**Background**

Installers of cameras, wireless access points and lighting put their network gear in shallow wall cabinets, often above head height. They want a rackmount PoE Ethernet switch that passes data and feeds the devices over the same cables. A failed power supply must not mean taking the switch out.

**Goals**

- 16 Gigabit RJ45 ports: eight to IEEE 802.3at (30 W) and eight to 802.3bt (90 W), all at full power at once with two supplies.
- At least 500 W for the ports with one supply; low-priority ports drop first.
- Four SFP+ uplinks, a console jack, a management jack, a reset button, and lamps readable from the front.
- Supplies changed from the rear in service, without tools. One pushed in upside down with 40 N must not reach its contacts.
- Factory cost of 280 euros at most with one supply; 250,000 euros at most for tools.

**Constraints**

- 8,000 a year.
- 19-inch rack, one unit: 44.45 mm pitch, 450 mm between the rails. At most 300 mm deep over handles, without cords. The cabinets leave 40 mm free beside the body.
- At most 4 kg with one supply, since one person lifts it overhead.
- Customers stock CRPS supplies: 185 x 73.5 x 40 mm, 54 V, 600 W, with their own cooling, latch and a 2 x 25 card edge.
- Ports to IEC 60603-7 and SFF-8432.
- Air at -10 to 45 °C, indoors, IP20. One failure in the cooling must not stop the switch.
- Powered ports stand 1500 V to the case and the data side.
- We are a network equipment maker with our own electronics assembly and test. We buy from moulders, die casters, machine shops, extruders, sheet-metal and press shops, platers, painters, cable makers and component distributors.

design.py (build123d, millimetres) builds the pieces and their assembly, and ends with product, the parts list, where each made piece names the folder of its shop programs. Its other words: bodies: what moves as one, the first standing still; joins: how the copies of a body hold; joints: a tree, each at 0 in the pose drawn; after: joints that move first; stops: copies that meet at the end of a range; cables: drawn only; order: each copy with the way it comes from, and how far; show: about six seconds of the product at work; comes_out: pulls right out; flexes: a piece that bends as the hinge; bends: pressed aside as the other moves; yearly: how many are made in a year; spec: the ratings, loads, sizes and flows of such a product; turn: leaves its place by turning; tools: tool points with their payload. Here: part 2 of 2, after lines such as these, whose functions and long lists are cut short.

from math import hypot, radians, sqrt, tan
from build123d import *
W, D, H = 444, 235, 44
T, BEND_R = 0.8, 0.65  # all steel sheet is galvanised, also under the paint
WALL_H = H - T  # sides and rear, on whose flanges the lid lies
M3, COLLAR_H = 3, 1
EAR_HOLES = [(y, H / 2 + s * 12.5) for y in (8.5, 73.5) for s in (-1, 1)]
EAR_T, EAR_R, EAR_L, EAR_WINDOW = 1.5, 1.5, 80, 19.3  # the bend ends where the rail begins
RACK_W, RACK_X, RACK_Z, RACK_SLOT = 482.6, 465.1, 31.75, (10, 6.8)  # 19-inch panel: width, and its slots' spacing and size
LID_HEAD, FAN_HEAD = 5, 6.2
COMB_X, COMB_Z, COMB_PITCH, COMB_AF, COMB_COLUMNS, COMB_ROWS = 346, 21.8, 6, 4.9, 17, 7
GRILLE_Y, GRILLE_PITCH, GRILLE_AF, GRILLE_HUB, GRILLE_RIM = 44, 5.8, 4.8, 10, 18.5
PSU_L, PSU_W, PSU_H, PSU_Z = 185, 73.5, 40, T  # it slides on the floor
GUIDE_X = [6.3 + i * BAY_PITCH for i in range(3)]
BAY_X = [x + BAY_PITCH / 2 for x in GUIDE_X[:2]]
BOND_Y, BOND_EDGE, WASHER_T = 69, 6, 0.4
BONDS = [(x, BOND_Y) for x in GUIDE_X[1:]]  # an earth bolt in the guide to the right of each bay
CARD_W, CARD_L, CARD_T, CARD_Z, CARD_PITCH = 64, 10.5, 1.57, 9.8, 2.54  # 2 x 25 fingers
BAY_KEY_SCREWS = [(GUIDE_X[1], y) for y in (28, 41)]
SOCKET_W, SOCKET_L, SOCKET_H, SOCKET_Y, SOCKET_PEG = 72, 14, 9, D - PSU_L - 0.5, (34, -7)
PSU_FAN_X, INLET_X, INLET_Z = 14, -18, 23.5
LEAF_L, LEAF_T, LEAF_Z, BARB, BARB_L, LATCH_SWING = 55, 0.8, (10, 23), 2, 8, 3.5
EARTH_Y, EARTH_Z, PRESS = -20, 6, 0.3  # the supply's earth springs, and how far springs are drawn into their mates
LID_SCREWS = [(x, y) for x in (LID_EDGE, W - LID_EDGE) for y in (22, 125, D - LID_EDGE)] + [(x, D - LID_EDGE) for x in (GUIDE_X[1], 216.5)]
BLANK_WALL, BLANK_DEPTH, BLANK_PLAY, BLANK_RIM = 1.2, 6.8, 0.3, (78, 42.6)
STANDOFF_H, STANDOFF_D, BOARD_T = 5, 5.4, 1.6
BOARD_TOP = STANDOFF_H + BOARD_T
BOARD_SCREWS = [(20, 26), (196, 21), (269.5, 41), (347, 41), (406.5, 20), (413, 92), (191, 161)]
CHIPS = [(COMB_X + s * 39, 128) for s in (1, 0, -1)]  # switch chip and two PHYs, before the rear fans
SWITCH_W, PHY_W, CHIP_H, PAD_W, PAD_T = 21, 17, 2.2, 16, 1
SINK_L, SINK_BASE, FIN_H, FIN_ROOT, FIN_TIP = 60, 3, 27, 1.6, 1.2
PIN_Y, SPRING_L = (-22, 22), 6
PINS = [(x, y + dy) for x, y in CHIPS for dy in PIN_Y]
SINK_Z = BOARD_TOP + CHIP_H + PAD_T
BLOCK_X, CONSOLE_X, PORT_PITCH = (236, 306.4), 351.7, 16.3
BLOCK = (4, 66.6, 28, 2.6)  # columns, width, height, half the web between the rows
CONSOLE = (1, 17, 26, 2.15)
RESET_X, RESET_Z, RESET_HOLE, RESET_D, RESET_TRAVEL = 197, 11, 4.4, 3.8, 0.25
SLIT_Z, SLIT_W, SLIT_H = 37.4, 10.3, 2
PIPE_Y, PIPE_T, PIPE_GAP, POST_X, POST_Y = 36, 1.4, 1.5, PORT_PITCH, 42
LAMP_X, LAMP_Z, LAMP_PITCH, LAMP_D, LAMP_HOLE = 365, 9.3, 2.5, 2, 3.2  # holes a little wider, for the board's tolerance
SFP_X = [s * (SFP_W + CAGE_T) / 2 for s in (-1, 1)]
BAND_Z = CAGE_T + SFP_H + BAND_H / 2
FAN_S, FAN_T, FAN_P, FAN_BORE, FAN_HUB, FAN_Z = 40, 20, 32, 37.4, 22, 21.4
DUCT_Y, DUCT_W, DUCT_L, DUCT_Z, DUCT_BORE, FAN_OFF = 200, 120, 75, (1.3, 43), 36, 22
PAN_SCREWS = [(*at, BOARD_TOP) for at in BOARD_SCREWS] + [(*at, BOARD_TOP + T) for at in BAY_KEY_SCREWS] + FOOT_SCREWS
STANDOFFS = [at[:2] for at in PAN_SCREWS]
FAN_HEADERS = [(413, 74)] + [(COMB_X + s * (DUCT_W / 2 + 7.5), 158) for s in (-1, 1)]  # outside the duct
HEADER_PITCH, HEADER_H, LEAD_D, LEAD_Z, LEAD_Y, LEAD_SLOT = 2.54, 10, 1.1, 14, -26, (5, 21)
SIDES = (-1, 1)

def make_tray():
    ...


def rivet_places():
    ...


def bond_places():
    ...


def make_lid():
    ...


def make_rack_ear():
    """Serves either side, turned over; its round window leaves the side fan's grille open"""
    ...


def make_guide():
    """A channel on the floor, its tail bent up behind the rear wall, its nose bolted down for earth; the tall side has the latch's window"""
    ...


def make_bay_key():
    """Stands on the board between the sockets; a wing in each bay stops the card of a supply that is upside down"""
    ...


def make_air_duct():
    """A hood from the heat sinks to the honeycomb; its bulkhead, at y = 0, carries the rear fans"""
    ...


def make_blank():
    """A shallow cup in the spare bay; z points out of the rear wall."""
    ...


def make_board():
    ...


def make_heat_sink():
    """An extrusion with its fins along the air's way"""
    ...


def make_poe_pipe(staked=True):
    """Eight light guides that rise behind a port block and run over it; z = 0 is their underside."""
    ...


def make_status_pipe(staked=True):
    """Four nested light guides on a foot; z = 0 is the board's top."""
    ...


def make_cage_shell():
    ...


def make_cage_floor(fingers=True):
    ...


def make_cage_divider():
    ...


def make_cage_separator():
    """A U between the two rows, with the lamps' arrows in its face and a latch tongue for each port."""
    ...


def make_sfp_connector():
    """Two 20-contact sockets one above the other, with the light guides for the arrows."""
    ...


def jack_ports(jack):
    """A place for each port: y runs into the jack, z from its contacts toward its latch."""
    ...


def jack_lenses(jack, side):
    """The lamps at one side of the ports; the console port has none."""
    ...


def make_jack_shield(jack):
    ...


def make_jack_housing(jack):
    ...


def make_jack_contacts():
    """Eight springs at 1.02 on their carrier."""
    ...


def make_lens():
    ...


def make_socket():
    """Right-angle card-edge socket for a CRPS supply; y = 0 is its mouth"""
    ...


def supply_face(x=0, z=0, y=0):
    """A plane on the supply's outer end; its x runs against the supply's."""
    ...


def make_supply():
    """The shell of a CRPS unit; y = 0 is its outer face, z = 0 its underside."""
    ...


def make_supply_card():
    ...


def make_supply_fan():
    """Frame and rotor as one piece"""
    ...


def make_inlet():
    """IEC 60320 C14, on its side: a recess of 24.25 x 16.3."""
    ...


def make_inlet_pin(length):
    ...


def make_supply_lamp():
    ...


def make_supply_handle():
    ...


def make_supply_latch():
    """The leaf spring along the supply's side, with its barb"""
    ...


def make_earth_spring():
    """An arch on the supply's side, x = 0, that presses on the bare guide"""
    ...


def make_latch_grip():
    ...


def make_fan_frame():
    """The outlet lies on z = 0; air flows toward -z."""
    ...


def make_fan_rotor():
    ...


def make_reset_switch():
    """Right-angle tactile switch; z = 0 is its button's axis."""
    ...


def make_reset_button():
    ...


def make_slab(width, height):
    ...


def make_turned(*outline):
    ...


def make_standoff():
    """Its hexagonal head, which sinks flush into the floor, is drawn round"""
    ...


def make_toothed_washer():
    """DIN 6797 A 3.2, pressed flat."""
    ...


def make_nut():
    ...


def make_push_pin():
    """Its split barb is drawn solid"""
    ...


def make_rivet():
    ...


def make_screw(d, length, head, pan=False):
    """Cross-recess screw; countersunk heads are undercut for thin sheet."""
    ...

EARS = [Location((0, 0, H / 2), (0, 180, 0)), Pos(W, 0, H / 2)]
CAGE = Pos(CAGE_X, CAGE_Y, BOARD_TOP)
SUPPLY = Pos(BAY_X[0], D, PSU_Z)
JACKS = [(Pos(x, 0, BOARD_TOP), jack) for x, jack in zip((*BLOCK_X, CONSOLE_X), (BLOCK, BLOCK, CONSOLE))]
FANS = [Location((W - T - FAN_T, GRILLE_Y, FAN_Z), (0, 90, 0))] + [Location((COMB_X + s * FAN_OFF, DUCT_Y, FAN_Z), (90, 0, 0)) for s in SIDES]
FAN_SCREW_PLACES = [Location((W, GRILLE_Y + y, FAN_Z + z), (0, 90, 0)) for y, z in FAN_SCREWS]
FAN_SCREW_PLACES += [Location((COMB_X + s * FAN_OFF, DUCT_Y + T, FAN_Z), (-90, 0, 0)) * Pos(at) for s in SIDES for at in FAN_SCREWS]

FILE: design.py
if __name__ == "__main__":
    guide, rivet, sink, pipe, frame, rotor = make_guide(), make_rivet(), make_heat_sink(), make_poe_pipe(), make_fan_frame(), make_fan_rotor()
    shield, housing, contacts, lens = make_jack_shield(BLOCK), make_jack_housing(BLOCK), make_jack_contacts(), make_lens()
    socket, connector, push_pin, live_pin, lamp = make_socket(), make_sfp_connector(), make_push_pin(), make_inlet_pin(12), make_supply_lamp()

    phy, pad = make_slab(PHY_W, CHIP_H), make_slab(PAD_W, PAD_T)
    spring = make_turned((2, 0), (2.5, 0), (2.5, SPRING_L), (2, SPRING_L))
    standoff, earth_spring, rack_ear = make_standoff(), make_earth_spring(), make_rack_ear()
    bond_screw, washer, nut = make_screw(M3, 6, LID_HEAD), make_toothed_washer(), make_nut()
    lid_screw, fan_screw, board_screw = make_screw(M3, 5, LID_HEAD), make_screw(4.2, 10, FAN_HEAD), make_screw(M3, 5, 5.6, pan=True)
    assembly = Compound(children=[
        Location() * make_tray(),  # Tray-1
        Pos(0, 0, WALL_H) * make_lid(),  # Lid-1
        *[Pos(x, y, H) * lid_screw for x, y in LID_SCREWS],  # Lid screw
        *[ear * rack_ear for ear in EARS],  # Rack ear
        *[ear * Location((EAR_T, y, z - H / 2), (0, 90, 0)) * lid_screw for ear in EARS for y, z in EAR_HOLES],  # Ear screw
        *[Pos(x, D - T, T) * guide for x in GUIDE_X],  # Bay guide
        *[place * rivet for place in rivet_places()],  # Rivet
        *[place * bond_screw for place in bond_places()],  # Earth screw
        *[Pos(x, y, 2 * T) * washer for x, y in BONDS],  # Toothed washer
        *[Pos(x, y, 2 * T + WASHER_T) * nut for x, y in BONDS],  # Earth nut
        *[Pos(x, y) * standoff for x, y in STANDOFFS],  # Standoff
        Location((BAY_X[1], D, WALL_H / 2), (-90, 0, 0)) * make_blank(),  # Bay blank-1
        Pos(0, 0, STANDOFF_H) * make_board(),  # Main board-1
        Pos(GUIDE_X[1], 0, BOARD_TOP) * make_bay_key(),  # Bay key-1
        *[Pos(at) * board_screw for at in PAN_SCREWS],  # Pan screw
        *[place * shield for place, _ in JACKS[:2]],  # Port shield
        *[place * housing for place, _ in JACKS[:2]],  # Port block
        JACKS[2][0] * make_jack_shield(CONSOLE),  # Console shield-1
        JACKS[2][0] * make_jack_housing(CONSOLE),  # Console jack-1
        *[place * port * contacts for place, jack in JACKS for port in jack_ports(jack)],  # Jack contacts
        *[place * at * lens for place, jack in JACKS for at in jack_lenses(jack, -1 if jack is BLOCK else 1)],  # Yellow lamp
        *[place * at * lens for place, jack in JACKS for at in jack_lenses(jack, 1 if jack is BLOCK else -1)],  # Green lamp
        CAGE * make_cage_shell(),  # Cage shell-1
        CAGE * make_cage_floor(),  # Cage floor-1
        CAGE * make_cage_divider(),  # Cage divider-1
        CAGE * Pos(0, 0, BAND_Z) * make_cage_separator(),  # Cage separator-1
        *[CAGE * Pos(x, 0) * connector for x in SFP_X],  # SFP connector
        *[Pos(x, 0, SLIT_Z - PIPE_T / 2) * pipe for x in BLOCK_X],  # PoE light pipe
        Pos(LAMP_X, 0, BOARD_TOP) * make_status_pipe(),  # Status light pipe-1
        Pos(RESET_X, 0, RESET_Z) * make_reset_switch(),  # Reset switch-1
        Pos(RESET_X, 0, RESET_Z) * make_reset_button(),  # Reset button-1
        *[Pos(x, SOCKET_Y, BOARD_TOP) * socket for x in BAY_X],  # Supply socket
        Pos(*CHIPS[0], BOARD_TOP) * make_slab(SWITCH_W, CHIP_H),  # Switch chip-1
        *[Pos(x, y, BOARD_TOP) * phy for x, y in CHIPS[1:]],  # PHY chip
        *[Pos(x, y, SINK_Z - PAD_T) * pad for x, y in CHIPS],  # Thermal pad
        *[Pos(x, y, SINK_Z) * sink for x, y in CHIPS],  # Heat sink
        *[Pos(x, y, STANDOFF_H) * push_pin for x, y in PINS],  # Push pin
        *[Pos(x, y, SINK_Z + SINK_BASE) * spring for x, y in PINS],  # Pin spring
        Pos(COMB_X, DUCT_Y) * make_air_duct(),  # Air duct-1
        *[place * frame for place in FANS],  # Fan frame
        *[place * rotor for place in FANS],  # Fan rotor
        *[place * fan_screw for place in FAN_SCREW_PLACES],  # Fan screw
        SUPPLY * make_supply(),  # Supply-1
        SUPPLY * make_supply_card(),  # Supply card-1
        SUPPLY * make_supply_fan(),  # Supply fan-1
        SUPPLY * make_inlet(),  # Supply inlet-1
        *[SUPPLY * Pos(INLET_X + 2, -15, INLET_Z + s * 7) * live_pin for s in SIDES],  # Inlet pin
        SUPPLY * Pos(INLET_X - 2, -15, INLET_Z) * make_inlet_pin(15),  # Earth pin-1
        *[SUPPLY * supply_face(INLET_X - 1.5 + s * 11, 4.2, -3).location * lamp for s in SIDES],  # Supply lamp
        SUPPLY * make_supply_handle(),  # Supply handle-1
        *[SUPPLY * Location((s * PSU_W / 2, EARTH_Y, EARTH_Z), 90 - s * 90) * earth_spring for s in SIDES],  # Earth spring
        SUPPLY * make_supply_latch(),  # Supply latch-1
        SUPPLY * make_latch_grip(),  # Latch grip-1
    ])


def copies(name, last, first=1):
    return [f"{name}-{i}" for i in range(first, last + 1)]


def made(folder, material, finish, **more):
    return {"folder": folder, "material": material, "finish": finish, **more}


def bought(name, material, finish, grams, **more):
    return {"bought": name, "material": material, "finish": finish, "grams": grams, **more}


def thread(d, pitch, start, end, male=True):
    return [{"male": male, "d": d, "pitch": pitch, "from": [0, 0, start], "to": [0, 0, end]}]


def fan_leads():
    """Ground, 12 V, tachometer and PWM, from each fan's frame to its header; plugs and slack are left off"""
    starts = [(W - T - FAN_T + 2, GRILLE_Y + FAN_S / 2, REAR)] + [(COMB_X + s * (FAN_OFF + FAN_S / 2), DUCT_Y - 2, [s, 0, 0]) for s in SIDES]
    leads = []
    for (x, y, way), (header_x, header_y) in zip(starts, FAN_HEADERS):
        for i, colour in enumerate(("black", "red", "yellow", "blue")):
            pin, z = header_x + (i - 1.5) * HEADER_PITCH, LEAD_Z + i * LEAD_D
            beside = [] if way is REAR else [([x + 8 * way[0], DUCT_Y - FAN_T / 2, z], FRONT), ([COMB_X + way[0] * DUCT_W / 2, DUCT_Y + LEAD_Y, z], way)]
            points = [([x, y, z], way), *beside, ([pin, header_y, BOARD_TOP + HEADER_H], BELOW), ([pin, header_y, BOARD_TOP], BELOW)]
            leads.append({"d": LEAD_D, "finish": f"{colour} plastic", "through": [["case", *point] for point in points]})
    return leads


WHITE = "#ebeae6 paint"
PSU = "CRPS power supply 185 x 73.5 x 40, 100-240 V AC in, 54 V 600 W out, floating (1500 V to earth), fused, with fan, C14 inlet and latch"
RJ45 = "shielded stacked RJ45 jacks with magnetics and lamps"
FAN = "axial fan 40 x 40 x 20, 12 V 3 W, 15 CFM 180 Pa, four wires, closed corners"
RESET = "tactile switch 6 x 6, right-angle, 1.6 N"
SUPPLY_PARTS = ["Supply-1", "Supply card-1", "Supply fan-1", "Supply inlet-1", *copies("Inlet pin", 2), "Earth pin-1", *copies("Supply lamp", 2), "Supply handle-1", *copies("Earth spring", 2)]
LATCH_PARTS = ["Supply latch-1", "Latch grip-1"]
JACK_PARTS = [*copies("Port shield", 2), *copies("Port block", 2), "Console shield-1", "Console jack-1", *copies("Jack contacts", 18), *copies("Yellow lamp", 17), *copies("Green lamp", 17)]
ABOVE, BELOW, FRONT, REAR = [0, 0, 1], [0, 0, -1], [0, -1, 0], [0, 1, 0]
fan_of = lambda i: [f"Fan frame-{i}", f"Fan rotor-{i}"]

product = {
    "name": "1U PoE Ethernet switch",
    "yearly": 8000,
    "pieces": {
        "Tray": made("tray", "galvanised steel DX51D", WHITE),
        "Lid": made("lid", "galvanised steel DX51D", WHITE),
        "Rack ear": made("rack_ear", "galvanised steel DX51D", WHITE),
        "Bay guide": made("bay_guide", "galvanised steel DX51D", "zinc steel"),
        "Bay key": made("bay_key", "galvanised steel DX51D", "zinc steel"),
        "Air duct": made("air_duct", "galvanised steel DX51D", "zinc steel"),
        "Bay blank": made("bay_blank", "PC-ABS V0", "#ebeae6 plastic", flexible=True),
        "Main board": made("main_board", "FR4", "green plastic"),
        "Heat sink": made("heat_sink", "aluminium 6063-T6", "black anodised aluminium"),
        "PoE light pipe": made("poe_pipe", "PC", "clear", set=True),
        "Status light pipe": made("status_pipe", "PC", "clear", set=True),
        "Cage shell": made("cage_shell", "nickel silver", "nickel silver", flexible=True),
        "Cage floor": made("cage_floor", "nickel silver", "nickel silver", flexible=True),
        "Cage divider": made("cage_divider", "nickel silver", "nickel silver"),
        "Cage separator": made("cage_separator", "nickel silver", "nickel silver"),
        "Lid screw": bought("countersunk screw M3 x 5, undercut head 5, cross recess", "steel", "zinc steel", 0.3, threads=thread(M3, 0.5, 0.1 - T, -5)),
        "Ear screw": bought("countersunk screw M3 x 5, undercut head 5, cross recess", "steel", "zinc steel", 0.3, threads=thread(M3, 0.5, 0.1 - T, -5)),
        "Pan screw": {"bought": "ISO7045 M3x5"},
        "Fan screw": bought("countersunk fan screw 4.2 x 10, thread-forming, cross recess", "steel", "nickel", 0.9, threads=thread(4.2, -1.4, 0.1 - T, -10)),
        "Rivet": bought("blind rivet 3 x 5, countersunk, steel, grip 1 to 2.5", "steel", WHITE, 0.3, set=True),
        "Standoff": bought("self-clinching standoff for thin sheet M3 x 5, barrel 5.4, through thread", "steel", "zinc steel", 0.6, threads=thread(M3, 0.5, STANDOFF_H, 0, False)),
        "Earth screw": bought("countersunk screw M3 x 6, undercut head 5, cross recess", "steel", "zinc steel", 0.4, threads=thread(M3, 0.5, 0.1 - T, -6)),
        "Toothed washer": bought("toothed lock washer DIN 6797 A 3.2", "spring steel", "zinc steel", 0.05),
        "Earth nut": {"bought": "ISO4032 M3"},
        "Port shield": bought(RJ45, "brass", "nickel", 10, flexible=True),
        "Port block": bought(RJ45, "PBT-GF30 V0", "black plastic", 45),
        "Console shield": bought(RJ45, "brass", "nickel", 4, flexible=True),
        "Console jack": bought(RJ45, "PBT-GF30 V0", "black plastic", 10),
        "Jack contacts": bought(RJ45, "phosphor bronze", "gold", 0.06),
        "Yellow lamp": bought(RJ45, "PC", "#b39a2c plastic", 0.02),
        "Green lamp": bought(RJ45, "PC", "#6f9450 plastic", 0.02),
        "SFP connector": bought("stacked SFP+ connector 2 x 1, 20 contacts each, with lamps and light guides", "PBT-GF30 V0", "black plastic", 6),
        "Supply socket": bought("CRPS card-edge socket 2 x 25, right-angle, coded for 54 V", "PBT-GF30 V0", "black plastic", 12),
        "Reset switch": bought(RESET, "PA6", "black plastic", 0.5),
        "Reset button": bought(RESET, "acetal (POM)", "black plastic", 0.05),
        "Switch chip": bought("Ethernet switch chip with processor, BGA 21 x 21, 8 W", "epoxy", "black plastic", 3),
        "PHY chip": bought("eight-port Gigabit PHY chip, BGA 17 x 17, 4 W", "epoxy", "black plastic", 2),
        "Thermal pad": bought("thermal pad 16 x 16 x 1, 5 W/mK", "silicone", "grey rubber", 0.7),

        "Push pin": bought("heat sink push pin 3 x 15", "PA6", "black plastic", 0.2, flexible=True),
        "Pin spring": bought("compression spring 0.5 x 5 x 10, free length 10, 1.5 N/mm", "stainless steel 304", "stainless steel", 0.1),
        "Fan frame": bought(FAN, "PBT-GF30 V0", "black plastic", 16),
        "Fan rotor": bought(FAN, "PBT-GF30 V0", "black plastic", 11),
        "Supply": bought(PSU, "galvanised steel DX51D", "zinc steel", 680),
        "Supply card": bought(PSU, "FR4", "gold", 3),
        "Supply fan": bought(PSU, "PBT-GF30 V0", "black plastic", 30),
        "Supply inlet": bought(PSU, "PA6-GF30 V0", "black plastic", 8),
        "Inlet pin": bought(PSU, "brass", "nickel", 1),
        "Earth pin": bought(PSU, "brass", "nickel", 1),
        "Supply lamp": bought(PSU, "PC", "dark grey plastic", 0.1),
        "Supply handle": bought(PSU, "steel", "black paint", 8),
        "Earth spring": bought(PSU, "stainless spring steel 301", "stainless steel", 0.2, flexible=True),

        "Supply latch": bought(PSU, "stainless spring steel 301", "stainless steel", 4, flexible=True),
        "Latch grip": bought(PSU, "PC-ABS V0", "#3aa5c4 plastic", 1),
    },
    "bodies": {"case": ["Tray-1"], "supply": SUPPLY_PARTS, "latch": LATCH_PARTS, "button": ["Reset button-1"], **{f"rotor {i}": [f"Fan rotor-{i}"] for i in (1, 2, 3)}},
    "joins": [
        *[[c, "Tray-1", "press"] for c in copies("Standoff", len(STANDOFFS))],  # clinched
        *[[c, "Main board-1", "solder"] for c in [*copies("Port block", 2), "Console jack-1", *copies("SFP connector", 2), *copies("Supply socket", 2), "Reset switch-1", "Switch chip-1", *copies("PHY chip", 2), "Cage shell-1", "Cage divider-1"]],
        *[[c, "Main board-1", "stake"] for c in [*copies("PoE light pipe", 2), "Status light pipe-1"]],
        *[[c, "Main board-1", "snap"] for c in copies("Push pin", len(PINS))],
        *[[f"Rivet-{i + 1}", f"Bay guide-{i % 6 // 2 + 1}", "stake"] for i in range(12)],  # blind rivets, set by their mandrels
        *[[f"Thermal pad-{i}", f"Heat sink-{i}", "glue"] for i in (1, 2, 3)],  # tacky pads, held by the springs' pressure
        ["Cage shell-1", "Cage separator-1", "snap"],  # the shell's sides spring over the tabs
        ["Bay blank-1", "Tray-1", "snap"],  # it catches on the guides' tails, which are riveted to the tray
    ],
    "joints": [
        {"name": "supply", "type": "slide", "on": "case", "moves": "supply", "at": [BAY_X[0], D, PSU_Z], "axis": REAR, "range": [0, PSU_L + CARD_L + 5], "comes_out": True, "after": {"latch": LATCH_SWING}},
        {"name": "latch", "type": "hinge", "on": "supply", "moves": "latch", "at": [BAY_X[0] - PSU_W / 2 + LEAF_T, D - LEAF_L, PSU_Z + LEAF_Z[0]], "axis": [0, 0, -1], "range": [0, LATCH_SWING], "flexes": "Supply latch-1"},
        {"name": "reset", "type": "slide", "on": "case", "moves": "button", "at": [RESET_X, 0, RESET_Z], "axis": REAR, "range": [0, RESET_TRAVEL]},
        *[{"name": f"fan {i}", "type": "hinge", "on": "case", "moves": f"rotor {i}", "at": list(place.position), "axis": list(place.z_axis.direction)} for i, place in enumerate(FANS, 1)],
    ],
    "stops": [{"joint": "supply", "at": 0, "between": ["Supply-1", "Tray-1"]}, {"joint": "latch", "at": LATCH_SWING, "between": ["Supply latch-1", "Supply-1"]}],
    "bends": [[f"Earth spring-{i}", f"Bay guide-{i}"] for i in (1, 2)],  # on the way in, the mouth's edges press them too
    "cables": fan_leads(),
    "order": [
        {"put": ["Tray-1"]},
        {"put": copies("Standoff", len(STANDOFFS)), "from": BELOW, "travel": 10},
        {"put": ["Bay guide-1"], "path": [[11, 0, 0], [0, 0, 50]]},
        {"put": copies("Bay guide", 3, 2), "path": [[0, -11, 0], [0, 0, 50]]},
        {"put": copies("Rivet", 6), "from": REAR, "travel": 10},
        {"put": copies("Rivet", 12, 7), "from": BELOW, "travel": 10},
        {"put": copies("Earth screw", len(BONDS)), "from": BELOW, "travel": 10},
        *[{"put": copies(name, len(BONDS)), "from": ABOVE, "travel": 45} for name in ("Toothed washer", "Earth nut")],
        {"group": "cage", "steps": [
            {"put": ["Cage shell-1"]},
            {"put": ["Cage divider-1"], "from": BELOW, "travel": 35},
            {"put": copies("SFP connector", 2), "from": BELOW, "travel": 35},
            {"put": ["Cage separator-1"], "from": FRONT, "travel": 45},
            {"put": ["Cage floor-1"], "from": BELOW, "travel": 10}]},
        {"group": "board", "steps": [
            {"put": ["Main board-1"]},
            {"put": ["Switch chip-1", *copies("PHY chip", 2), *copies("Supply socket", 2)], "from": ABOVE, "travel": 30},
            {"put": JACK_PARTS, "from": ABOVE, "travel": 30},
            {"put": ["Reset switch-1", "Reset button-1"], "from": ABOVE, "travel": 30},
            {"put": ["@cage"], "from": ABOVE, "travel": 35},
            {"put": [*copies("PoE light pipe", 2), "Status light pipe-1", *copies("Thermal pad", 3)], "from": ABOVE, "travel": 40},
            {"put": copies("Heat sink", 3), "from": ABOVE, "travel": 30},
            {"put": copies("Pin spring", len(PINS)), "from": ABOVE, "travel": 30},
            {"put": copies("Push pin", len(PINS)), "from": ABOVE, "travel": 40}]},
        {"put": ["@board"], "path": [[0, 3, 0], [0, 0, 3], [0, 21, 0], [0, 0, 50]]},
        {"put": ["Bay key-1"], "from": ABOVE, "travel": 45},
        {"put": copies("Pan screw", len(BOARD_SCREWS + BAY_KEY_SCREWS)), "from": ABOVE, "travel": 45},
        {"put": fan_of(1), "path": [[-10.5, 0, 0], [0, 0, 50]]},
        {"put": copies("Fan screw", 2), "from": [1, 0, 0], "travel": 12},
        {"group": "fans", "steps": [
            {"put": ["Air duct-1"]},
            {"put": fan_of(2), "from": BELOW, "travel": 45},
            {"put": fan_of(3), "from": BELOW, "travel": 45},
            {"put": copies("Fan screw", 6, 3), "from": REAR, "travel": 40}]},
        {"put": ["@fans"], "path": [[0, -10, 0], [0, 0, 50]]},
        {"put": copies("Pan screw", len(PAN_SCREWS), len(BOARD_SCREWS + BAY_KEY_SCREWS) + 1), "from": ABOVE, "travel": 45},
        {"put": ["Lid-1"], "path": [[0, 5.2, 0], [0, 0, 10]]},
        {"put": copies("Lid screw", len(LID_SCREWS)), "from": ABOVE, "travel": 10},
        {"put": ["Rack ear-1"], "from": [-1, 0, 0], "travel": 10},
        {"put": copies("Ear screw", 4), "from": [-1, 0, 0], "travel": 10},
        {"put": ["Rack ear-2"], "from": [1, 0, 0], "travel": 10},
        {"put": copies("Ear screw", 8, 5), "from": [1, 0, 0], "travel": 10},
        {"put": SUPPLY_PARTS + LATCH_PARTS, "from": REAR, "travel": 200},
        {"put": ["Bay blank-1"], "turn": {"at": [BAY_X[1] + BLANK_RIM[0] / 2, D, 0], "axis": BELOW, "angle": 10}, "path": [[-1.5, 0, 0], [0, 10, 0]]},  # hooks first, then swung in
    ],
    "show": [
        {"move": {"latch": LATCH_SWING}, "seconds": 0.4},
        {"move": {"supply": 150}, "seconds": 1.4},
        {"move": {"supply": 0}, "seconds": 1.4},
        {"move": {"latch": 0}, "seconds": 0.3},
        {"light": True, "seconds": 0.5},
        {"move": {f"fan {i}": 1080 for i in (1, 2, 3)}, "seconds": 1.5, "steady": True},
        {"move": {"reset": RESET_TRAVEL}, "seconds": 0.3},
        {"move": {"reset": 0}, "seconds": 0.3},
    ],
    "spec": {
        "size": [RACK_W, None, H], "grams": 3400, "volts": 230, "watts": 600, "ip": 20,
        "mates": [["Port block-1", "RJ45 jack"], ["Console jack-1", "RJ45 jack"], ["Cage shell-1", "SFP cage"], ["Tray-1", "CRPS bay"], ["Supply-1", "CRPS"], ["Supply inlet-1", "C14"], ["Air duct-1", "fan 40 seat"]],
        "swap": {"pull": REAR, "grip": "Supply handle-1", "release": "latch", "tools": False},
        "air": {"in": FRONT, "watts": 90, "rise": 15},  # board 45, the supply's loss 45; the side fan adds air from the right
        "live": {**dict.fromkeys(copies("Jack contacts", 16), 54), "Supply card-1": 54},
    },
}
